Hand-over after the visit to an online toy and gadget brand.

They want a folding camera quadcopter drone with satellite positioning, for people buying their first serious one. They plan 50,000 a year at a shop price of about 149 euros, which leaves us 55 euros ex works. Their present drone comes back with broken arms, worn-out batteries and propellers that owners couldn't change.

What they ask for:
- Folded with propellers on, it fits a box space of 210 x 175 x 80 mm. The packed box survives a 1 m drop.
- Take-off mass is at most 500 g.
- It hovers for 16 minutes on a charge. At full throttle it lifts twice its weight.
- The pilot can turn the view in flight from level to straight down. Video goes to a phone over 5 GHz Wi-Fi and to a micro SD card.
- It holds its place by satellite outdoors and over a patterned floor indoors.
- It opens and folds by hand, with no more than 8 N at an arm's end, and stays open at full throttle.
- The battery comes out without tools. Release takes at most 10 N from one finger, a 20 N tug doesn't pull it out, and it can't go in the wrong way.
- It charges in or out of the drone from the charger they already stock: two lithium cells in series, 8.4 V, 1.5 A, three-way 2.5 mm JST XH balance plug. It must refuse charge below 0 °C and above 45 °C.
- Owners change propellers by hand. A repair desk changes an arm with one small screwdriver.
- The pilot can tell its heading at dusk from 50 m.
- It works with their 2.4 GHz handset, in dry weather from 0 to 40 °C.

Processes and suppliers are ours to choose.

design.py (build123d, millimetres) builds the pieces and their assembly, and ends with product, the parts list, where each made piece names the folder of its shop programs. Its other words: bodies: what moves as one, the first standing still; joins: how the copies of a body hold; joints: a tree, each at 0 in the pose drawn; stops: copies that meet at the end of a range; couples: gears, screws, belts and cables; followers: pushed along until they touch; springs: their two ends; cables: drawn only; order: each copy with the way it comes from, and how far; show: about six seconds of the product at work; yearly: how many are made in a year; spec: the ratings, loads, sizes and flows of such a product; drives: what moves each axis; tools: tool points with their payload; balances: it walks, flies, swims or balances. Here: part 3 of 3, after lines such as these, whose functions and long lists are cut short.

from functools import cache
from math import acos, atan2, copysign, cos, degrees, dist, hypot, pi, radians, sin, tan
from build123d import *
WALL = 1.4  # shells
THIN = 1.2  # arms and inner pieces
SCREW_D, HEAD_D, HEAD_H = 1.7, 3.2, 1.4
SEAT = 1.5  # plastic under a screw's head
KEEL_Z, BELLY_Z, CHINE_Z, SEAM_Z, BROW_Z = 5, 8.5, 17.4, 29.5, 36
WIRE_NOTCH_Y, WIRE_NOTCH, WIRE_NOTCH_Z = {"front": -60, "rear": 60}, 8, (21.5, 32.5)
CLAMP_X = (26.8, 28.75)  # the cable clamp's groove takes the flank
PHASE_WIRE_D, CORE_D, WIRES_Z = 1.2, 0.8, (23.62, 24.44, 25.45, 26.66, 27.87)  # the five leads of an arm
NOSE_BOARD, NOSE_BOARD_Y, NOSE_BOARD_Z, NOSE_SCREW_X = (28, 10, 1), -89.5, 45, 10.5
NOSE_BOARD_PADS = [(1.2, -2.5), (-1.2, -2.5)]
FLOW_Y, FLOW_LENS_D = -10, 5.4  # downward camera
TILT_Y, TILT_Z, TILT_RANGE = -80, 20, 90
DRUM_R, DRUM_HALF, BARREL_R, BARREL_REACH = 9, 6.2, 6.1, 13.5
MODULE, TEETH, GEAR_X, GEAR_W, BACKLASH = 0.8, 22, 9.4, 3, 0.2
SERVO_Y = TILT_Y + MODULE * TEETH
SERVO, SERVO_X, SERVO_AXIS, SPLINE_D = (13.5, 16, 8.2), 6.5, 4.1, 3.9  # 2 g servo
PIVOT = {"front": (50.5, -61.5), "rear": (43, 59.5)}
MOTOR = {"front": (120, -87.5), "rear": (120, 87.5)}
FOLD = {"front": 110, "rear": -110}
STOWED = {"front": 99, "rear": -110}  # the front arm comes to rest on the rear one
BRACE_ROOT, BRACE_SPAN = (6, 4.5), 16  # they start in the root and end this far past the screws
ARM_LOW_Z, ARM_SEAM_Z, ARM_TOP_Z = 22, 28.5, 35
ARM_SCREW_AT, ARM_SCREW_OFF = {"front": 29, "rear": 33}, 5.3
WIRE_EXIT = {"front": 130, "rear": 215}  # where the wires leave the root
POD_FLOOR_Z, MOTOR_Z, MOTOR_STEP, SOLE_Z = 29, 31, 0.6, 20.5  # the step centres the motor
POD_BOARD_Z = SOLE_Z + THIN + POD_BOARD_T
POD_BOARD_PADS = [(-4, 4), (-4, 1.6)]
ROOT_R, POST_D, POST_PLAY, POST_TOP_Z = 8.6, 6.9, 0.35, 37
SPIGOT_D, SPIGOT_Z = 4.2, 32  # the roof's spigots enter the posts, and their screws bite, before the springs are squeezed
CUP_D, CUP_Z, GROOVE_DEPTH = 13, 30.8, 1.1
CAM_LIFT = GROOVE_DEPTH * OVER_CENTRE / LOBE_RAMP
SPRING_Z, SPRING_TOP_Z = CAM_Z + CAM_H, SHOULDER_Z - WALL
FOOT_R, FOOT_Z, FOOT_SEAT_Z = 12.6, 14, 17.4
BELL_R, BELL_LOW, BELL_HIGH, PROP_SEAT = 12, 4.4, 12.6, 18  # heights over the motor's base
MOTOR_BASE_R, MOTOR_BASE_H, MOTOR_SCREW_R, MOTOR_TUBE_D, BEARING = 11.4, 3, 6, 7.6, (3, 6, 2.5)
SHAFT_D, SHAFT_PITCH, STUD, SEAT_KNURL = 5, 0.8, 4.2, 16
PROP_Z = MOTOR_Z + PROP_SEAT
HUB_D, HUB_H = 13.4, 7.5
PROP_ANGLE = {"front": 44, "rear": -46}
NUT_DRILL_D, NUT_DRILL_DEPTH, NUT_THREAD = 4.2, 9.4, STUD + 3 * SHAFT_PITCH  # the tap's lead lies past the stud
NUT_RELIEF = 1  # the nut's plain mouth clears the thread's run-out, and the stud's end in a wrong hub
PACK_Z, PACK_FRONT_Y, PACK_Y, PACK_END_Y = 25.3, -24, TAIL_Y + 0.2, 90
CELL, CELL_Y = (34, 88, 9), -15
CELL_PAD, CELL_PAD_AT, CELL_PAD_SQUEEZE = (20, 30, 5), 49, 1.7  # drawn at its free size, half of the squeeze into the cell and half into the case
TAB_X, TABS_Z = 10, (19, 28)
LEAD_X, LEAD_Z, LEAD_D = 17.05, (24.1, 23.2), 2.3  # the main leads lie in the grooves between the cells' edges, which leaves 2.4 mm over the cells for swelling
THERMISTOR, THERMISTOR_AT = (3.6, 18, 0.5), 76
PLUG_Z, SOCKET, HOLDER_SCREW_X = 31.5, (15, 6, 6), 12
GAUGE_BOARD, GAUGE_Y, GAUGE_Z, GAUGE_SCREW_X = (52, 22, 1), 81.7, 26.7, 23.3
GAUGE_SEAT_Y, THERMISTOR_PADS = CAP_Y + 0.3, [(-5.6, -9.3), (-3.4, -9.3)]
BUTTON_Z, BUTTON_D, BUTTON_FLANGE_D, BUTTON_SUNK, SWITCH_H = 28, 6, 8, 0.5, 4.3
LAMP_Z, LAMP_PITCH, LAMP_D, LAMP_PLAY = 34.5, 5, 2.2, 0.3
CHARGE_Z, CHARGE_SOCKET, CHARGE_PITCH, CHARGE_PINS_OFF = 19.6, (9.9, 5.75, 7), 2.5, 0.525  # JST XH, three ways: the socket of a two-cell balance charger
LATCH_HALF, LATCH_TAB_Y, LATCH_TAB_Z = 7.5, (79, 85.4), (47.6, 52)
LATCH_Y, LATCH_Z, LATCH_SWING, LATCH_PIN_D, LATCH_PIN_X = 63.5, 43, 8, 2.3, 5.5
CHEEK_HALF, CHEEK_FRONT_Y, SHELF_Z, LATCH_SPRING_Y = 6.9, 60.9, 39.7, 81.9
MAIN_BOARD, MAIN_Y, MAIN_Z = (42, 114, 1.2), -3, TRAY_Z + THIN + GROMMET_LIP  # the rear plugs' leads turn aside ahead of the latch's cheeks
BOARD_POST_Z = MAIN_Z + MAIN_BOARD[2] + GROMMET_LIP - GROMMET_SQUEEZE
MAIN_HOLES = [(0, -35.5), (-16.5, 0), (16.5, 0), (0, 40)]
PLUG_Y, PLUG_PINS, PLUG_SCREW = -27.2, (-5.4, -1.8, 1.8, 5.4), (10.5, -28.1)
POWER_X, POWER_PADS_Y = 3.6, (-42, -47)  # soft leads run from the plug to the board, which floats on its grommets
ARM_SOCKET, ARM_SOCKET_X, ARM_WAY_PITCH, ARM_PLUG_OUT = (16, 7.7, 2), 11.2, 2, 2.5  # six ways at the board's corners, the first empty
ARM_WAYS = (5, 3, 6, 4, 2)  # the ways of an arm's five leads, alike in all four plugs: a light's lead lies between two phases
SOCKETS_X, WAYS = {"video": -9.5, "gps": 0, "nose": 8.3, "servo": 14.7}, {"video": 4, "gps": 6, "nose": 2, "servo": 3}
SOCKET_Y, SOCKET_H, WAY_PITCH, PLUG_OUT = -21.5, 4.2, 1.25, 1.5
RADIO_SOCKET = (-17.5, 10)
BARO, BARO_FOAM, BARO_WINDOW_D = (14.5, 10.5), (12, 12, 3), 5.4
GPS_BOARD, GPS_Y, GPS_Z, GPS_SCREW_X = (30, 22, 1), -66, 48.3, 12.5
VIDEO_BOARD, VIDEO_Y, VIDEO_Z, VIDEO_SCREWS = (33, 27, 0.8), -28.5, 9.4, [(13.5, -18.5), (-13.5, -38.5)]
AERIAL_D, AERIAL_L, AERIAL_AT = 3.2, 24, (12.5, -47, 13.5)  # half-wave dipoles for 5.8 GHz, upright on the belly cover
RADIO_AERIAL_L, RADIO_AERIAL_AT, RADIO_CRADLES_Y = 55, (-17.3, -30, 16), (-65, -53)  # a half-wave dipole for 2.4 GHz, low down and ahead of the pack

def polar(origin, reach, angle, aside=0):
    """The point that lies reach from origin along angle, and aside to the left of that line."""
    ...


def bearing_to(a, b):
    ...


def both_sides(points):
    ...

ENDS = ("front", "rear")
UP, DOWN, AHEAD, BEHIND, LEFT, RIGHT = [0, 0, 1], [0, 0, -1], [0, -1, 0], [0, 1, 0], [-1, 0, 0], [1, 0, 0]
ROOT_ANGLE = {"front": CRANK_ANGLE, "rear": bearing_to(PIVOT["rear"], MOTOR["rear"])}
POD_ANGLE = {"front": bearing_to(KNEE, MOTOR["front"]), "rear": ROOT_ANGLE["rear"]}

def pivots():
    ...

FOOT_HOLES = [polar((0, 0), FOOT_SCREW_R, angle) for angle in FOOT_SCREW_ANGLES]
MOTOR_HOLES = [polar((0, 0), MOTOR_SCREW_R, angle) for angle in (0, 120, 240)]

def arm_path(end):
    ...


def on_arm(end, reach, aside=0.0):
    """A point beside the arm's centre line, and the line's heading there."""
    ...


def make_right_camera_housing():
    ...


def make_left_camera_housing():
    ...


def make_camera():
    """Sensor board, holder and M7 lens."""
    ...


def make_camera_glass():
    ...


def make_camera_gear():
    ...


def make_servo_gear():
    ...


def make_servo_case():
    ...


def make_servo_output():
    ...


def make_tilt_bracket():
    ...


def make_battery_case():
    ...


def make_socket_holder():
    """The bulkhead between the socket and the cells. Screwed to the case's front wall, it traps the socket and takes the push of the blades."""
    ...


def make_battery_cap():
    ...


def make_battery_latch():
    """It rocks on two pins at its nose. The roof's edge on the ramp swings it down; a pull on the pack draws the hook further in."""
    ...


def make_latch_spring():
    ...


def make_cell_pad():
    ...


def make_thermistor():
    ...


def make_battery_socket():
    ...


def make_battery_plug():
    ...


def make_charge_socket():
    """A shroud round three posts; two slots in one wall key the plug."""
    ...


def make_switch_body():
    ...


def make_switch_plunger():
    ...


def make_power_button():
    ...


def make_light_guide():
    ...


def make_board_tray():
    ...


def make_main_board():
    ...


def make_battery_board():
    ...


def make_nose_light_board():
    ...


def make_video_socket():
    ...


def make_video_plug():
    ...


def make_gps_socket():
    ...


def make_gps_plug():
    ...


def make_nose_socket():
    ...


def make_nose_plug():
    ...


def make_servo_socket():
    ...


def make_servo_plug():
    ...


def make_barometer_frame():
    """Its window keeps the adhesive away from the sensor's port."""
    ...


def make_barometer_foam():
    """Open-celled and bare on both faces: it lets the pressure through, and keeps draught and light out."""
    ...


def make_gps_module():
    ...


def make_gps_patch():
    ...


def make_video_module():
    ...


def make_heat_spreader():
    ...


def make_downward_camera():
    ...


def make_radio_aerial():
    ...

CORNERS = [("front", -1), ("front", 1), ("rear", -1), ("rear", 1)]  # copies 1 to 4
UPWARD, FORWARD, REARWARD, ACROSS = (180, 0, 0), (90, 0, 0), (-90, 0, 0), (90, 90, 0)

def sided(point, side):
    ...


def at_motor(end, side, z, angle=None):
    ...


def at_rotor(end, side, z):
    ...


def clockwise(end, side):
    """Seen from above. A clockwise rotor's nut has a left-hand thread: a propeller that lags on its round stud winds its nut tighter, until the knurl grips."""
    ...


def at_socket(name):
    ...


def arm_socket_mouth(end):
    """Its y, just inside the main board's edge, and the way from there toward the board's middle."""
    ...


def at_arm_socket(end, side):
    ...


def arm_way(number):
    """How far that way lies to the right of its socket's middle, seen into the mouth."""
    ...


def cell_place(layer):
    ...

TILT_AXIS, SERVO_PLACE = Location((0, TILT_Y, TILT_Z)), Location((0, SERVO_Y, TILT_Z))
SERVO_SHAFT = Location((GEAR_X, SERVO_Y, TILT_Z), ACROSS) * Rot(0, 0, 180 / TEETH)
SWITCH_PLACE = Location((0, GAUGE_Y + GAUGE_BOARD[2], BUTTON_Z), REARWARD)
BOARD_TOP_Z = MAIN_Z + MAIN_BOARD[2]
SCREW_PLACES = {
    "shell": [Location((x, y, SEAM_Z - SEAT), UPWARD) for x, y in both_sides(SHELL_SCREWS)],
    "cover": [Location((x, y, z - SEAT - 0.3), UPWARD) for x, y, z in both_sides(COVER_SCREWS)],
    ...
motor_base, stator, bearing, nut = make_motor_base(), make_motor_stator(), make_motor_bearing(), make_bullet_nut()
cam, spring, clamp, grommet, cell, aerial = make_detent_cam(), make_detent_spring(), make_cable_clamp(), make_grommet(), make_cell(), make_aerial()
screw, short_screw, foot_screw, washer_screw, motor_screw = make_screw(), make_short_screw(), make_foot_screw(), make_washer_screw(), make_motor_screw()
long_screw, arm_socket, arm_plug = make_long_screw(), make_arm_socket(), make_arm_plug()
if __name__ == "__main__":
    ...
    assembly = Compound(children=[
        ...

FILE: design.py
        *[at_rotor(*corner, PROP_Z + HUB_H) * nut for corner in CORNERS if not clockwise(*corner)],  # Bullet nut CCW
        *[at_rotor(*corner, PROP_Z + HUB_H) * nut for corner in CORNERS if clockwise(*corner)],  # Bullet nut CW
        TILT_AXIS * make_right_camera_housing(),  # Right camera housing-1
        TILT_AXIS * make_left_camera_housing(),  # Left camera housing-1
        TILT_AXIS * make_camera(),  # Camera-1
        TILT_AXIS * Pos(0, 1 - BARREL_REACH) * make_camera_glass(),  # Camera glass-1
        Location((GEAR_X, TILT_Y, TILT_Z), ACROSS) * make_camera_gear(),  # Camera gear-1
        SERVO_PLACE * make_servo_case(),  # Servo case-1
        SERVO_SHAFT * make_servo_output(),  # Servo output-1
        SERVO_SHAFT * make_servo_gear(),  # Servo gear-1
        Location() * make_tilt_bracket(),  # Tilt bracket-1
        Location((0, VIDEO_Y, VIDEO_Z)) * make_video_module(),  # Video module-1
        Location((0, VIDEO_Y, VIDEO_Z + VIDEO_BOARD[2] + 1.2)) * make_heat_spreader(),  # Heat spreader-1
        Location((0, FLOW_Y, KEEL_Z + WALL)) * make_downward_camera(),  # Downward camera-1
        *[Location(at) * aerial for at in both_sides([AERIAL_AT])],  # Aerial
        Location(RADIO_AERIAL_AT, FORWARD) * make_radio_aerial(),  # Radio aerial-1
        Location() * make_board_tray(),  # Board tray-1
        Location((0, MAIN_Y, MAIN_Z)) * make_main_board(),  # Main board-1
        *[Location((x, y, MAIN_Z)) * grommet for x, y in MAIN_HOLES],  # Grommet
        Location((0, PLUG_Y, PLUG_Z)) * make_battery_plug(),  # Battery plug-1
        *[at_arm_socket(*corner) * arm_socket for corner in CORNERS],  # Arm socket
        *[at_arm_socket(*corner) * arm_plug for corner in CORNERS],  # Arm plug
        at_socket("video") * make_video_socket(),  # Video socket-1
        at_socket("video") * make_video_plug(),  # Video plug-1
        at_socket("gps") * make_gps_socket(),  # GPS socket-1
        at_socket("gps") * make_gps_plug(),  # GPS plug-1
        at_socket("nose") * make_nose_socket(),  # Nose socket-1
        at_socket("nose") * make_nose_plug(),  # Nose plug-1

        at_socket("servo") * make_servo_socket(),  # Servo socket-1
        at_socket("servo") * make_servo_plug(),  # Servo plug-1
        Location((*BARO, BOARD_TOP_Z)) * make_barometer_frame(),  # Barometer frame-1
        Location((*BARO, BOARD_TOP_Z + BARO_FOAM[2])) * make_barometer_foam(),  # Barometer foam-1
        Location((0, GPS_Y, GPS_Z)) * make_gps_module(),  # GPS module-1
        Location((0, GPS_Y, GPS_Z + GPS_BOARD[2])) * make_gps_patch(),  # GPS patch-1
        Location((0, NOSE_BOARD_Y + NOSE_BOARD[2], NOSE_BOARD_Z), FORWARD) * make_nose_light_board(),  # Nose light board-1
        Location() * make_battery_case(),  # Battery case-1
        Location() * make_battery_cap(),  # Battery cap-1
        Location() * make_battery_latch(),  # Battery latch-1
        Location((0, LATCH_SPRING_Y, SHELF_Z)) * make_latch_spring(),  # Latch spring-1
        *[cell_place(layer) * cell for layer in (0, 1)],  # Cell
        cell_place(2) * Pos(0, CELL_PAD_AT, -CELL_PAD_SQUEEZE / 2) * make_cell_pad(),  # Cell pad-1
        cell_place(2) * Pos(0, THERMISTOR_AT) * make_thermistor(),  # Thermistor-1
        Location((0, PACK_FRONT_Y, PLUG_Z)) * make_battery_socket(),  # Battery socket-1
        Location() * make_socket_holder(),  # Socket holder-1
        Location((0, GAUGE_Y, GAUGE_Z), REARWARD) * make_battery_board(),  # Battery board-1
        Location((0, GAUGE_Y + GAUGE_BOARD[2], CHARGE_Z), REARWARD) * make_charge_socket(),  # Charge socket-1
        SWITCH_PLACE * make_switch_body(),  # Switch body-1
        SWITCH_PLACE * make_switch_plunger(),  # Switch plunger-1
        SWITCH_PLACE * Pos(0, 0, SWITCH_H) * make_power_button(),  # Power button-1
        Location((0, PACK_END_Y - WALL, LAMP_Z), REARWARD) * make_light_guide(),  # Light guide-1
        *[place * screw for places in SCREW_PLACES.values() for place in places],  # Screw
        *[Location((x, y, SPIGOT_Z - SEAT), UPWARD) * long_screw for x, y in pivots()],  # Pivot screw
        *[Location((x, GAUGE_SEAT_Y, GAUGE_Z), FORWARD) * long_screw for x in (GAUGE_SCREW_X, -GAUGE_SCREW_X)],  # Cap screw
        *[Location((x, y, VIDEO_Z + VIDEO_BOARD[2])) * short_screw for x, y in VIDEO_SCREWS],  # Short screw
        *[Location((x, y, BOARD_POST_Z)) * washer_screw for x, y in MAIN_HOLES],  # Board screw
        *[Location((GEAR_X + GEAR_W, y, TILT_Z), ACROSS) * washer_screw for y in (TILT_Y, SERVO_Y)],  # Gear screw
        *[at_motor(*corner, FOOT_SEAT_Z) * Location((x, y, 0), UPWARD) * foot_screw for corner in CORNERS for x, y in FOOT_HOLES],  # Foot screw
        *[at_motor(*corner, POD_FLOOR_Z) * Location((x, y, 0), UPWARD) * motor_screw for corner in CORNERS for x, y in MOTOR_HOLES],  # Motor screw
    ])


# ---------------------------------------------------------------- product

ORANGE, BLACK, SMOKE = "#e07428 plastic", "#1d1d20 plastic", "#2b1c1c plastic"
MOTOR_NAME = "brushless outrunner motor 1806, 1700 KV, 7.4 V, 6 A, knurled seat and stepped shaft M5 to our drawing, one step for the right-hand and one for the left-hand thread"
SERVO_NAME = "hobby servo sub-micro 2 g, plastic gears, 5 V, 0.02 N m"
CAMERA_NAME = "camera module 8.5 x 8.5 with M7 lens and flat flex, 3.3 V 0.3 W"
GPS_NAME = "GPS and compass module with 18 x 18 patch, 5 V 0.2 W"
SWITCH_NAME = "tactile switch 6 x 6 x 4.3, surface mount, 1.6 N"
ARM_NAMES = [f"{end.capitalize()} {'right' if side > 0 else 'left'} arm" for end, side in CORNERS]
LEADS = {"video": "Video", "gps": "GPS", "nose": "Nose", "servo": "Servo"}
SOCKETS, PLUGS = ([f"{lead} {kind}-1" for lead in LEADS.values()] for kind in ("socket", "plug"))
HANDS = ["CCW-1", "CW-1", "CW-2", "CCW-2"]


def made(name, material, finish, **more):
    return name, {"folder": name.lower().replace(" ", "_"), "material": material, "finish": finish, **more}


def bought(name, sold_as, material, finish, grams, **more):
    return name, {"bought": sold_as, "material": material, "finish": finish, "grams": grams, **more}


def thread(male, d, pitch, x, y, z0, z1, **more):
    return {"male": male, "d": d, "pitch": pitch, "from": [x, y, z0], "to": [x, y, z1], **more}


def copies(name, count, first=1):
    return [f"{name}-{first + k}" for k in range(count)]


def screws(group):
    groups = list(SCREW_PLACES)
    return copies("Screw", len(SCREW_PLACES[group]), 1 + sum(len(SCREW_PLACES[g]) for g in groups[:groups.index(group)]))


def put(what, way=None, travel=20, **more):
    return {"put": [what] if isinstance(what, str) else what, **({"from": way, "travel": travel} if way else {}), **more}


def blades_at(end, angle, fold=0):
    """The turn of both rotors of that end which lays the right one's blades at this angle to x."""
    turn = PROP_ANGLE[end] + fold - angle if end == "front" else angle - PROP_ANGLE[end] + fold
    return {f"{end} {side} rotor": round(turn, 1) for side in ("left", "right")}


def ready_to_fold(end):
    """Its own blades roughly along the arm, the other end's square to the line from its pivot to their motor."""
    other = ENDS[end == "front"]
    across = bearing_to(PIVOT[end], MOTOR[other]) + (-90 if end == "front" else 90)
    return blades_at(end, bearing_to(PIVOT[end], MOTOR[end]) + 12 * (end == "rear")) | blades_at(other, across)


def folded(end, share):
    return {f"{end} {side} fold": abs(STOWED[end]) * share for side in ("left", "right")}


def spun(turns, angles):
    return {name: angle + 360 * turns for name, angle in angles.items()}


FULL_THRUST = 2.3  # newtons a rotor
STUD_Z = (PROP_SEAT + HUB_H + NUT_RELIEF / 2, PROP_SEAT + HUB_H + STUD)
pieces = dict([
    *[made(name, "ABS", ORANGE) for name in ("Lower shell", "Upper shell", "Belly cover", *ARM_NAMES, *(f"{arm} cover" for arm in ARM_NAMES),
                                             "Right camera housing", "Left camera housing", "Battery case", "Battery cap", "Battery latch")],
    *[made(name, "ABS", BLACK) for name in ("Board tray", "Tilt bracket", "Socket holder", "Power button")],
    *[made(name, "PC", SMOKE) for name in ("Nose lens", "Foot")],
    made("Light guide", "PC", "clear"),
    *[made(name, "TPE", "black rubber") for name in ("Foot pad", "Tail pad", "Cable clamp")],
    *[made(name, "acetal (POM)", "white plastic") for name in ("Detent cam", "Camera gear")],
    made("Servo gear", "PA6", "white plastic"),
    *[made(f"Propeller {hand}", "PA6-GF30", BLACK) for hand in ("CCW", "CW")],
    *[made(f"Bullet nut {hand}", "aluminium 6061-T4", "polished aluminium", threads=[thread(False, SHAFT_D, SHAFT_PITCH, 0, 0, NUT_RELIEF, NUT_THREAD, left=hand == "CW")]) for hand in ("CCW", "CW")],
    *[made(name, "spring steel", "steel") for name in ("Detent spring", "Latch spring")],
    *[made(name, "FR4", "green") for name in ("Main board", "Battery board", "Nose light board", "Pod light board")],
    *[made(name, "foam", "black foam") for name in ("Cell pad", "Barometer frame", "Barometer foam")],
    made("Heat spreader", "aluminium 1050-H14", "aluminium"),
    bought("Motor base", MOTOR_NAME, "aluminium", "black anodised", 2.8,
           threads=[thread(False, 2, 0.4, x, y, 0, MOTOR_BASE_H) for x, y in MOTOR_HOLES]),
    bought("Motor stator", MOTOR_NAME, "copper on silicon steel", "copper", 7.6),
    bought("Motor bearing", MOTOR_NAME, "bearing steel", "steel", 0.3),
    *[bought(f"Motor bell {hand}", MOTOR_NAME, "aluminium and steel", "polished aluminium", 8, threads=[thread(True, SHAFT_D, SHAFT_PITCH, 0, 0, *STUD_Z, left=hand == "CW")]) for hand in ("CCW", "CW")],
    bought("Servo case", SERVO_NAME, "ABS", "#2848a0 plastic", 1.9),
    bought("Servo output", SERVO_NAME, "POM", "white plastic", 0.1),
    bought("Camera", CAMERA_NAME, "PC", BLACK, 1.3),
    bought("Camera glass", CAMERA_NAME, "glass", "#30397a plastic", 0.05),
    bought("Downward camera", "optical flow camera module 8 x 8 with flat flex, 3.3 V 0.1 W", "PC", BLACK, 0.5),
    bought("Video module", "5 GHz Wi-Fi video module with micro SD socket, 5 V 1.5 W", "FR4", "#182820 plastic", 5.5),
    bought("Aerial", "5 GHz sleeve dipole aerial with coaxial lead", "brass in heat-shrink tube", BLACK, 0.8),
    bought("Radio aerial", "2.4 GHz sleeve dipole aerial with coaxial lead and U.FL plug", "brass in heat-shrink tube", BLACK, 1.6),
    bought("GPS module", GPS_NAME, "FR4", "#1c58a8 plastic", 3),
    bought("GPS patch", GPS_NAME, "ceramic", "#d8bc98 plastic", 6),
    bought("Cell", "lithium polymer pouch cell 903488, 3.7 V, 2700 mAh, 15 C, tabs", "foil pouch, lithium polymer", "silver foil", 53),
    bought("Thermistor", "film thermistor NTC 10k with leads", "polyimide", "#b87820 plastic", 0.1),
    bought("Charge socket", "balance socket JST XH 2.5 mm, 3 ways, 3 A, upright header", "PA6 and tinned brass", "#ece6d4 plastic", 0.3),
    bought("Battery plug", "battery blade connector, 4 blades, 30 A, panel plug with leads", "PA6 and plated brass", BLACK, 2),
    bought("Battery socket", "battery blade connector, 4 ways, 30 A, pack socket", "PA6 and plated brass", BLACK, 1.5),
    *[bought(f"{LEADS[name]} {kind}", f"wire-to-board connector 1.25 mm, {ways} ways, 1 A, {sold_as}", "PA6 and tinned bronze", "#ece6d4 plastic", 0.03 * ways)
      for name, ways in WAYS.items() for kind, sold_as in (("socket", "upright header"), ("plug", "crimp housing"))],
    *[bought(f"Arm {kind}", f"wire-to-board connector 2 mm, 6 ways, 6.5 A, {sold_as}", "PA6 and plated copper alloy", BLACK, 0.25)
      for kind, sold_as in (("socket", "right-angle header"), ("plug", "crimp housing"))],
    bought("Switch body", SWITCH_NAME, "PA6", BLACK, 0.2),
    bought("Switch plunger", SWITCH_NAME, "POM", "grey plastic", 0.03),
    bought("Grommet", "anti-vibration grommet 6.4 x 4.4 for a 4.8 mm hole", "silicone", "#3870c0 rubber", 0.1),
    *[bought(name, "washer-head tapping screw 1.7 x 5", "steel", "zinc steel", 0.2, threads=[thread(True, SCREW_D, -0.765, 0, 0, 0, -5)]) for name in ("Board screw", "Gear screw")],
    ("Screw", {"bought": "TAPPING 1.7x6", "finish": "blackened steel"}),
    ("Short screw", {"bought": "TAPPING 1.4x4"}),
    ("Foot screw", {"bought": "TAPPING 1.7x10", "finish": "blackened steel"}),
    *[(name, {"bought": "TAPPING 1.7x8", "finish": "blackened steel"}) for name in ("Pivot screw", "Cap screw")],
    bought("Motor screw", "washer-head machine screw M2 x 5 with nylon locking patch", "steel", "zinc steel", 0.27, threads=[thread(True, 2, 0.4, 0, 0, 0, -5)]),  # fitted dry, 0.08 N m
])

bodies, joints, stops, followers, springs, drives, joins, arm_groups = {"frame": ["Lower shell-1"]}, [], [], [], [], [], [], []
for k, ((end, side), name, hand) in enumerate(zip(CORNERS, ARM_NAMES, HANDS)):
    n, corner, pivot, motor = k + 1, name[:-4].lower(), sided(PIVOT[end], side), sided(MOTOR[end], side)
    arm, cover, unit = f"{name}-1", f"{name} cover-1", [f"Motor base-{n}", f"Motor stator-{n}", *copies("Motor bearing", 2, 2 * k + 1)]
    arm_screw, foot_screw_set, motor_screw_set = screws("arm")[2 * k:2 * k + 2], copies("Foot screw", 3, 3 * k + 1), copies("Motor screw", 3, 3 * k + 1)
    bodies[f"{corner} arm"] = [arm, cover, *unit, f"Foot-{n}", f"Foot pad-{n}", f"Pod light board-{n}", *arm_screw, *foot_screw_set, *motor_screw_set]
    bodies[f"{corner} rotor"] = [f"Motor bell {hand}", f"Propeller {hand}", f"Bullet nut {hand}"]
    bodies[f"{corner} detent"] = [f"Detent cam-{n}"]
    joints += [
        {"name": f"{corner} fold", "type": "hinge", "on": "frame", "moves": f"{corner} arm", "at": [*pivot, ARM_SEAM_Z], "axis": [0, 0, side if FOLD[end] > 0 else -side],
         "range": [0, abs(FOLD[end])], "holds_by": [f"Detent cam-{n}", arm], "after": ready_to_fold(end), "lifted": True},
        {"name": f"{corner} rotor", "type": "hinge", "on": f"{corner} arm", "moves": f"{corner} rotor", "at": [*motor, PROP_Z], "axis": DOWN if clockwise(end, side) else UP},
        {"name": f"{corner} detent", "type": "slide", "on": "frame", "moves": f"{corner} detent", "at": [*pivot, SPRING_Z], "axis": UP, "range": [-CAM_LIFT, GROOVE_DEPTH - CAM_LIFT + 0.1]},
    ]
    stops += [{"joint": f"{corner} fold", "at": at, "between": [cover, "Lower shell-1"]} for at in (0, abs(FOLD[end]))]
    followers.append({"joint": f"{corner} detent", "between": [f"Detent cam-{n}", arm], "toward": -1})
    springs.append({"copy": f"Detent spring-{n}", "from": [f"{corner} detent", [*pivot, SPRING_Z]], "to": ["frame", [*pivot, SPRING_TOP_Z]]})
    drives.append({"joint": f"{corner} rotor", "by": [f"Motor stator-{n}", f"Motor bell {hand}"], "rated": 0.014, "peak": 0.028, "speed": 66000})
    joins.append([f"Foot pad-{n}", f"Foot-{n}", "snap"])
    arm_groups.append({"group": f"{corner} arm", "steps": [
        put(arm), put([*unit, f"Motor bell {hand}"], UP), put(motor_screw_set, DOWN), put(f"Pod light board-{n}", DOWN), put(cover, DOWN), put(arm_screw, DOWN),
        put(f"Foot-{n}", DOWN), put(foot_screw_set, DOWN, 30), put(f"Foot pad-{n}", DOWN)]})

bodies |= {
    "camera": ["Right camera housing-1", "Left camera housing-1", "Camera-1", "Camera glass-1", "Camera gear-1", "Gear screw-1"],
    "servo shaft": ["Servo output-1", "Servo gear-1", "Gear screw-2"],
    "battery": ["Battery case-1", "Battery cap-1", "Cell-1", "Cell-2", "Cell pad-1", "Thermistor-1", "Battery socket-1", "Socket holder-1", "Battery board-1", "Charge socket-1",
                "Switch body-1", "Light guide-1", "Latch spring-1", *screws("holder"), *copies("Cap screw", 2)],
    "latch": ["Battery latch-1"],
    "button": ["Switch plunger-1", "Power button-1"],
}
joints += [
    {"name": "camera tilt", "type": "hinge", "on": "frame", "moves": "camera", "at": [0, TILT_Y, TILT_Z], "axis": RIGHT, "range": [0, TILT_RANGE]},
    {"name": "servo shaft", "type": "hinge", "on": "frame", "moves": "servo shaft", "at": [GEAR_X, SERVO_Y, TILT_Z], "axis": RIGHT},
    {"name": "battery", "type": "slide", "on": "frame", "moves": "battery", "at": [0, 30, PACK_Z], "axis": BEHIND, "range": [0, 105], "comes_out": True,
     "after": {"latch": LATCH_SWING}, "holds_by": ["Battery latch-1", "Upper shell-1"]},
    {"name": "latch", "type": "hinge", "on": "battery", "moves": "latch", "at": [0, LATCH_Y, LATCH_Z], "axis": LEFT, "range": [0, LATCH_SWING]},
    {"name": "power button", "type": "slide", "on": "battery", "moves": "button", "at": [0, PACK_END_Y, BUTTON_Z], "axis": AHEAD, "range": [0, 0.25]},
]
stops += [{"joint": "latch", "at": 0, "between": ["Battery latch-1", "Battery case-1"]}, {"joint": "latch", "at": LATCH_SWING, "between": ["Battery latch-1", "Battery cap-1"]},
          {"joint": "battery", "at": 0, "between": ["Battery case-1", "Upper shell-1"]}]
springs.append({"copy": "Latch spring-1", "from": ["battery", [0, LATCH_SPRING_Y, SHELF_Z]], "to": ["latch", [0, LATCH_SPRING_Y, LATCH_TAB_Z[1] - THIN]]})
drives.append({"joint": "camera tilt", "by": ["Servo case-1", "Servo output-1"], "rated": 0.007, "peak": 0.018, "speed": 30})
ARM_SOCKETS, ARM_PLUGS = copies("Arm socket", 4), copies("Arm plug", 4)
joins += [
    ["Tail pad-1", "Lower shell-1", "snap"], ["Aerial-1", "Belly cover-1", "glue"], ["Aerial-2", "Belly cover-1", "glue"], ["Radio aerial-1", "Lower shell-1", "glue"],
    ["Right camera housing-1", "Left camera housing-1", "glue"], ["Camera glass-1", "Camera-1", "glue"],
    ["Heat spreader-1", "Video module-1", "glue"], ["Downward camera-1", "Belly cover-1", "glue"],
    ["Barometer frame-1", "Main board-1", "glue"], ["Barometer foam-1", "Barometer frame-1", "glue"],
    *[[socket, "Main board-1", "solder"] for socket in SOCKETS + ARM_SOCKETS],
    *[[plug, socket, "press"] for plug, socket in zip(PLUGS + ARM_PLUGS, SOCKETS + ARM_SOCKETS)],  # held by the header's lock, and pulled by hand
    ["Cell-1", "Cell-2", "glue"], ["Cell-1", "Battery case-1", "glue"], ["Socket holder-1", "Cell-1", "glue"], ["Cell pad-1", "Cell-2", "glue"], ["Thermistor-1", "Cell-2", "glue"],
    ["Switch body-1", "Battery board-1", "solder"], ["Charge socket-1", "Battery board-1", "solder"], ["Light guide-1", "Battery cap-1", "glue"],
]

order = [
    *arm_groups,
    {"group": "camera", "steps": [put("Right camera housing-1"), put(["Camera-1", "Camera glass-1"], LEFT), put("Left camera housing-1", LEFT),
                                  put("Camera gear-1", RIGHT), put("Gear screw-1", RIGHT)]},
    {"group": "belly", "steps": [
        put("Belly cover-1"), put("@camera", UP, 30, turn={"at": [0, TILT_Y, TILT_Z], "axis": RIGHT, "angle": TILT_RANGE}), put(["Servo case-1", "Servo output-1"], UP),
        put("Servo gear-1", path=[[GEAR_W + 0.5, 0, 0], [0, 0, 30]]), put("Gear screw-2", RIGHT), put("Tilt bracket-1", UP),
        put(screws("bracket"), UP), put("Downward camera-1", UP), put("Video module-1", UP), put(copies("Short screw", 2), UP), put("Heat spreader-1", UP), put(copies("Aerial", 2), UP)]},
    {"group": "main board", "steps": [put("Main board-1"), put(SOCKETS + ARM_SOCKETS, UP), put(copies("Grommet", 4), UP), put("Barometer frame-1", UP), put("Barometer foam-1", UP)]},
    # the plug's leads are soldered to the board ahead of the tray's end, where both its faces are free
    {"group": "tray", "steps": [put("Board tray-1"), put("@main board", UP, 30), put(copies("Board screw", 4), UP), put("Battery plug-1", DOWN), put(screws("plug"), DOWN)]},
    {"group": "nose light", "steps": [put("Nose lens-1"), put("Nose light board-1", BEHIND), put(screws("nose"), BEHIND)]},
    {"group": "roof", "steps": [put("Upper shell-1"), put("@nose light", path=[[0, 5, 0], [0, 0, -30]]), put(["GPS module-1", "GPS patch-1"], DOWN, 30), put(screws("gps"), DOWN, 30)]},
    {"group": "battery board", "steps": [put("Battery board-1"), put(["Switch body-1", "Switch plunger-1"], BEHIND), put("Charge socket-1", BEHIND)]},
    # cells, socket and board are soldered together on the bench, and slide into the case as one
    {"group": "battery core", "steps": [put("Cell-1"), put("Cell-2", UP), put("Cell pad-1", UP), put("Thermistor-1", UP), put("Socket holder-1", AHEAD), put("Battery socket-1", AHEAD),
                                        put("@battery board", BEHIND)]},
    {"group": "battery cap", "steps": [put("Battery cap-1"), put("Light guide-1", AHEAD), put("Power button-1", AHEAD)]},
    {"group": "battery", "steps": [
        put("Battery case-1"), put("Battery latch-1", BEHIND, 25, turn={"at": [0, LATCH_Y, LATCH_Z], "axis": LEFT, "angle": LATCH_SWING}), put("Latch spring-1", DOWN, 12),
        put("@battery core", BEHIND, 110), put(screws("holder"), AHEAD), put("@battery cap", BEHIND, 30), put(copies("Cap screw", 2), AHEAD)]},
    put("Lower shell-1"), put("Tail pad-1", DOWN), put("Radio aerial-1", UP), put("@belly", DOWN, 40), put(screws("cover"), DOWN),
    put("@tray", UP, 30), put(screws("tray"), UP), put(copies("Cable clamp", 4), UP),
    *[put(f"@{group['group']}", UP, 30) for group in arm_groups], put(ARM_PLUGS[:2], AHEAD, 8), put(ARM_PLUGS[2:], BEHIND, 8),
    put(copies("Detent cam", 4), UP), put(copies("Detent spring", 4), UP),
    put(PLUGS, UP, 8),  # the roof lies beside the hull, on the slack of its two leads
    put("@roof", UP, 40), put(copies("Pivot screw", 4), DOWN, 40), put(screws("shell"), DOWN, 40),
    put("@battery", BEHIND, 110),  # the roof's edge swings the latch down by its ramp
    put([f"Propeller {hand}" for hand in HANDS], UP), put([f"Bullet nut {hand}" for hand in HANDS], UP),  # the nuts are run down by hand, and the first start tightens them
]


def heading(angle, climb=0.0):
    return [*polar((0, 0), 1, angle), climb]


def cable(d, colour, *through):
    return {"d": d, "finish": f"{colour} rubber", "through": [[body, list(point), list(way)] for body, point, way in through]}


def arm_lead(end, side, k):
    """Leads 0 and 1 feed the pod's light, leads 2 to 4 are the motor's phases. They pass round the pivot one over another, loop in the shoulder, are clamped in the flank and end in one plug."""
    arm, pivot, root = f"{end} {'right' if side > 0 else 'left'} arm", PIVOT[end], ROOT_ANGLE[end]
    phase, turn, notch = k > 1, -1 if end == "front" else 1, WIRE_NOTCH_Y[end]
    z, aside = WIRES_Z[k], 1.35 * (k - 3)
    pod = lambda x, y, height: (*polar(MOTOR[end], x, POD_ANGLE[end], y), height)

    def along(reach, off, height):
        x, y, angle = on_arm(end, reach, off)
        return arm, (pivot[0] + x, pivot[1] + y, height), heading(angle + 180)

    if phase:
        way = [(arm, pod(-7.3, aside, MOTOR_Z + 1.5), heading(POD_ANGLE[end] + 180)), along(arm_path(end).length - 15.5, aside, MOTOR_Z + 1.3),
               along(ARM_SCREW_AT[end] + BRACE_SPAN - 2, aside, z), along(ARM_SCREW_AT[end], 0, z)]
    else:
        x, y = POD_BOARD_PADS[k]  # the same board lies in left and right pods, so its pads are not mirrored with the arm
        way = [(arm, pod(x, -side * y, POD_BOARD_Z), heading(POD_ANGLE[end] + 180 + side * 30 * k, 1.5)), (arm, pod(-9.2, -side * 3.5, z), heading(POD_ANGLE[end] + 180)),
               along(ARM_SCREW_AT[end], 0, z)]
    way.append(along(13, turn * 3, z))
    way += [(arm, (*polar(pivot, 6.05, root + turn * angle), z), heading(root + turn * (angle + 90))) for angle in (85, 120, 150)]
    way.append((arm, (*polar(pivot, ROOT_R + 0.6, WIRE_EXIT[end] + turn * 3), z), heading(root + turn * 240)))
    loop = [((40.5, -48.5), LEFT), ((35.5, -54.5), heading(260))] if end == "front" else [((33.2, 47), LEFT), ((30, 50), BEHIND), ((32.6, 57), BEHIND)]
    way += [("frame", (*point, z), direction) for point, direction in [*loop, *(((x, notch), LEFT) for x in (CLAMP_X[1] + THIN, CLAMP_X[0] - THIN))]]
    # up the flank, and round into the plug at the board's end
    (edge, inward), level = arm_socket_mouth(end), BOARD_TOP_Z + ARM_SOCKET[2] / 2
    x, mouth_y = ARM_SOCKET_X + side * inward * arm_way(ARM_WAYS[k]), edge - inward * ARM_PLUG_OUT
    reach, bend = 6.4 - 1.3 * side * inward * (ARM_WAYS[k] - 4), 3 * PHASE_WIRE_D
    fan, slant = mouth_y - inward * reach, polar((x + bend, mouth_y), bend, 180 + 45 * inward)
    way += [("frame", (23.4, (notch + fan) / 2, z + 4), [-0.3, (fan - notch) / 10, 1]), ("frame", (23, fan, level - 4.5), UP), ("frame", (x + reach, fan, level), LEFT),
            ("frame", (*slant, level), [-1, inward, 0]), ("frame", (x, mouth_y, level), [0, inward, 0])]
    colour = ("white", "grey", "red", "black", "blue")[k]
    return cable(PHASE_WIRE_D if phase else CORE_D, colour, *[(body, sided(point, side), sided(direction, side)) for body, point, direction in way])


def lead(name, *through, spread=CORE_D + 0.05):
    """The cores from one of the main board's plugs, side by side; spread is their pitch at the far end."""
    start = ((SOCKETS_X[name], SOCKET_Y, BOARD_TOP_Z + SOCKET_H + PLUG_OUT), UP)
    pitches = [WAY_PITCH, *[CORE_D + 0.05] * (len(through) - 1), spread]
    return [cable(CORE_D, colour, *[("frame", (x + (k - (WAYS[name] - 1) / 2) * pitch, y, z), way) for ((x, y, z), way), pitch in zip((start, *through), pitches)])
            for k, colour in enumerate(("red", "black", "yellow", "white", "green", "blue")[:WAYS[name]])]


def fold_back(x, y, z, way):
    """A lead's U-turn, downward; y is its apex and z its upper run."""
    return [((x, y - way * LOOP_R, z), [0, way, 0]), ((x, y, z - LOOP_R), DOWN), ((x, y - way * LOOP_R, z - 2 * LOOP_R), [0, -way, 0])]


def roof_slack(x):
    """60 mm to spare, folded under the spine."""
    return [((x, SOCKET_Y - 5, LOOP_Z), AHEAD), *fold_back(x, -52, LOOP_Z, -1), *fold_back(x, -24, LOOP_Z - 2 * LOOP_R, 1), ((x, -50, LOOP_Z - 4 * LOOP_R), AHEAD)]


def belly_slack(name, side):
    """Down past the board's edge, then 40 mm to spare, folded over the video module."""
    x = SOCKETS_X[name]
    return [((x, SOCKET_Y - 3, 50.5), AHEAD), ((side * 19, -36, 47), [0.7 * side, -1, -0.3]), ((side * 23.8, -45, 42), DOWN), ((side * 23.8, -45, 30), DOWN),
            ((side * 19, -40, 24), [-side, 1, -0.3]), *fold_back(side * 9, -26.5, 23, 1)]


def pack_lead(side, colour):
    """From the board along the groove between the cells, through the bulkhead's notch, and up into the socket."""
    front, rear = LEAD_Z
    way = [((LEAD_X, GAUGE_Y, rear), AHEAD), ((LEAD_X, CELL_Y - 1, front), AHEAD), ((LEAD_X - 4, PACK_FRONT_Y + 4, front), LEFT), ((POWER_X + 4, PACK_FRONT_Y + 4, front), LEFT),
           ((POWER_X, PACK_FRONT_Y + 4, PLUG_Z - SOCKET[2] / 2), UP)]
    return cable(LEAD_D, colour, *[("battery", sided(point, side), sided(direction, side)) for point, direction in way])


# Rails
#   VBAT  7.4 V, 8 A in hover, 22 A peak: cells, battery board (30 A fuse, protector that trips above 55 A, switch), blade connector, two soft leads, main board
#   CHARGE 8.4 V, 1.5 A from a two-cell balance charger at the pack's XH socket, with the pack on or off: 2 A resettable fuses in plus and in the middle tap,
#         and a switch that opens when the protector finds a cell too full or the thermistor finds the cells too hot or cold; minus returns through the protector's switch
#   +5V   2 A, step-down converter on the main board: servo, video module, GPS, lights
#   +3V3  0.6 A, regulator on the main board: processor, sensors, receiver, the four motor controllers
# Loads and inputs
#   Motors, 5.4 A peak each: three MOSFET half bridges with a gate driver each, back-EMF sensing; three leads through each arm to its 6.5 A plug
#   Pod lights: a switched output for the front pair and one for the rear; two leads through each arm to the same plug. Nose light: switched output, two cores
#   Servo: timer output, three cores. GPS and compass: serial port and I2C, six cores
#   Video module: serial port, four cores; it feeds both cameras by flat flex and two aerials by coax, all within the belly cover
#   Receiver: coax to the radio aerial. Inertial sensor and barometer: I2C on the board
#   Power button: input of the battery board, whose switch cuts VBAT and with it all drives. In flight the handset's stop command halts the motors
LOOP_R, LOOP_Z = 2.3, 54.3
VIDEO_TOP_Z, THERMISTOR_END = VIDEO_Z + VIDEO_BOARD[2], (cell_place(2) * Pos(0, THERMISTOR_AT + THERMISTOR[1] / 2, THERMISTOR[2] / 2)).position
cables = [
    *[arm_lead(end, side, k) for end, side in CORNERS for k in range(5)],
    *lead("gps", *roof_slack(SOCKETS_X["gps"]), ((0, GPS_Y + 9, GPS_Z - 1.1), AHEAD)),
    *lead("nose", *roof_slack(SOCKETS_X["nose"]), ((5, -72, 44.8), AHEAD), ((0, NOSE_BOARD_Y + NOSE_BOARD[2], NOSE_BOARD_Z + NOSE_BOARD_PADS[0][1]), AHEAD), spread=-2 * NOSE_BOARD_PADS[0][0]),
    *lead("video", *belly_slack("video", -1), ((-7.5, -40, 18), AHEAD), ((-7.5, -42.5, 15), DOWN), ((-7.5, -40.5, VIDEO_TOP_Z), DOWN)),
    *lead("servo", *belly_slack("servo", 1), ((-2.5, -44, TILT_Z), AHEAD), ((-2.5, SERVO_Y - SERVO_AXIS + SERVO[1], TILT_Z), AHEAD)),
    cable(0.2, "black", ("camera", (0, TILT_Y + 1, TILT_Z), BEHIND), ("camera", (0, TILT_Y + DRUM_R, TILT_Z), BEHIND), ("frame", (0, -70, 30), UP), ("frame", (0, -68.8, 34), BEHIND),
          ("frame", (0, -67.6, 30), DOWN), ("frame", (0, -67.6, 16), DOWN), ("frame", (0, -62, 11), BEHIND), ("frame", (0, VIDEO_Y - 13, VIDEO_Z + 1.3), BEHIND)),
    cable(0.2, "black", ("frame", (0, FLOW_Y, KEEL_Z + WALL + 3.8), [0, -0.5, 1]), ("frame", (0, VIDEO_Y + 13, VIDEO_Z + 1.3), AHEAD)),
    *[cable(0.8, "grey", ("frame", (x, y, z), DOWN), ("frame", (x, y + 3, z - 2.5), BEHIND), ("frame", (0.88 * x, VIDEO_Y - 12, VIDEO_TOP_Z), [0, 1, -0.6])) for x, y, z in both_sides([AERIAL_AT])],
    cable(0.8, "grey", ("frame", (*RADIO_SOCKET, BOARD_TOP_Z + 1.6), AHEAD), ("frame", (-21, 0, 45.3), AHEAD), ("frame", (-23, -23, 44), AHEAD), ("frame", (-24, -28, 39), DOWN),
          ("frame", (-24, -28, 23), DOWN), ("frame", (-20.3, -26.5, 17.5), [1, 0, -0.6]), ("frame", RADIO_AERIAL_AT, AHEAD)),
    *[cable(LEAD_D, colour, ("frame", (side * POWER_X, PLUG_Y - 3, PLUG_Z), AHEAD), ("frame", (side * POWER_X * 0.7, y + 2, PLUG_Z + 1), [-0.3 * side, -1, 0.6]), ("frame", (0, y, MAIN_Z), UP))
      for side, colour, y in zip((1, -1), ("red", "black"), POWER_PADS_Y)],
    pack_lead(1, "red"), pack_lead(-1, "black"),
    *[cable(LEAD_D, "red" if side * row > 0 else "black", ("battery", (side * TAB_X, CELL_Y + CELL[1] + 2.5, z), BEHIND), ("battery", (side * TAB_X, GAUGE_Y, z), BEHIND))
      for z, row in zip(TABS_Z, (-1, 1)) for side in (1, -1)],
    *[cable(0.5, "white", ("battery", (k - 0.5, THERMISTOR_END.Y, THERMISTOR_END.Z), BEHIND), ("battery", (x, GAUGE_Y, GAUGE_Z - y), BEHIND)) for k, (x, y) in enumerate(THERMISTOR_PADS)],
]

PARKED = blades_at("front", 27) | blades_at("rear", -90)
REAR_IN, FRONT_IN = blades_at("rear", -90, -STOWED["rear"]), blades_at("front", 90, STOWED["front"])
product = {
    "name": "Folding GPS camera quadcopter",
    "yearly": 50000,
    "pieces": pieces,
    "bodies": bodies,
    "joins": joins,
    "joints": joints,
    "stops": stops,
    "couples": [{"follows": "servo shaft", "drive": "camera tilt", "ratio": -1, "between": ["Servo gear-1", "Camera gear-1"]}],
    "followers": followers,
    "springs": springs,
    "drives": drives,
    "balances": True,
    "tools": [{"on": "Camera-1", "at": [0, TILT_Y - BARREL_REACH, TILT_Z], "payload_kg": 0}],
    "cables": cables,
    "order": order,
    "show": [
        {"move": spun(3, PARKED) | {"camera tilt": TILT_RANGE}, "seconds": 1.5, "steady": True},
        {"move": spun(6, PARKED) | {"camera tilt": 0}, "seconds": 1.5, "steady": True},
        {"move": spun(6, REAR_IN) | folded("rear", 1), "seconds": 0.9},
        {"move": spun(6, FRONT_IN) | folded("front", 1), "seconds": 0.9},
        {"move": spun(6, blades_at("front", 27)) | folded("front", 0), "seconds": 0.7},
        {"move": spun(6, PARKED) | folded("rear", 0), "seconds": 0.7},
    ],
    "spec": {"grams": 420, "volts": 7.4, "watts": 60, "run_hours": 0.27,
             "loads": [{"on": f"Propeller {hand}", "newtons": FULL_THRUST, "way": UP} for hand in HANDS]},
}
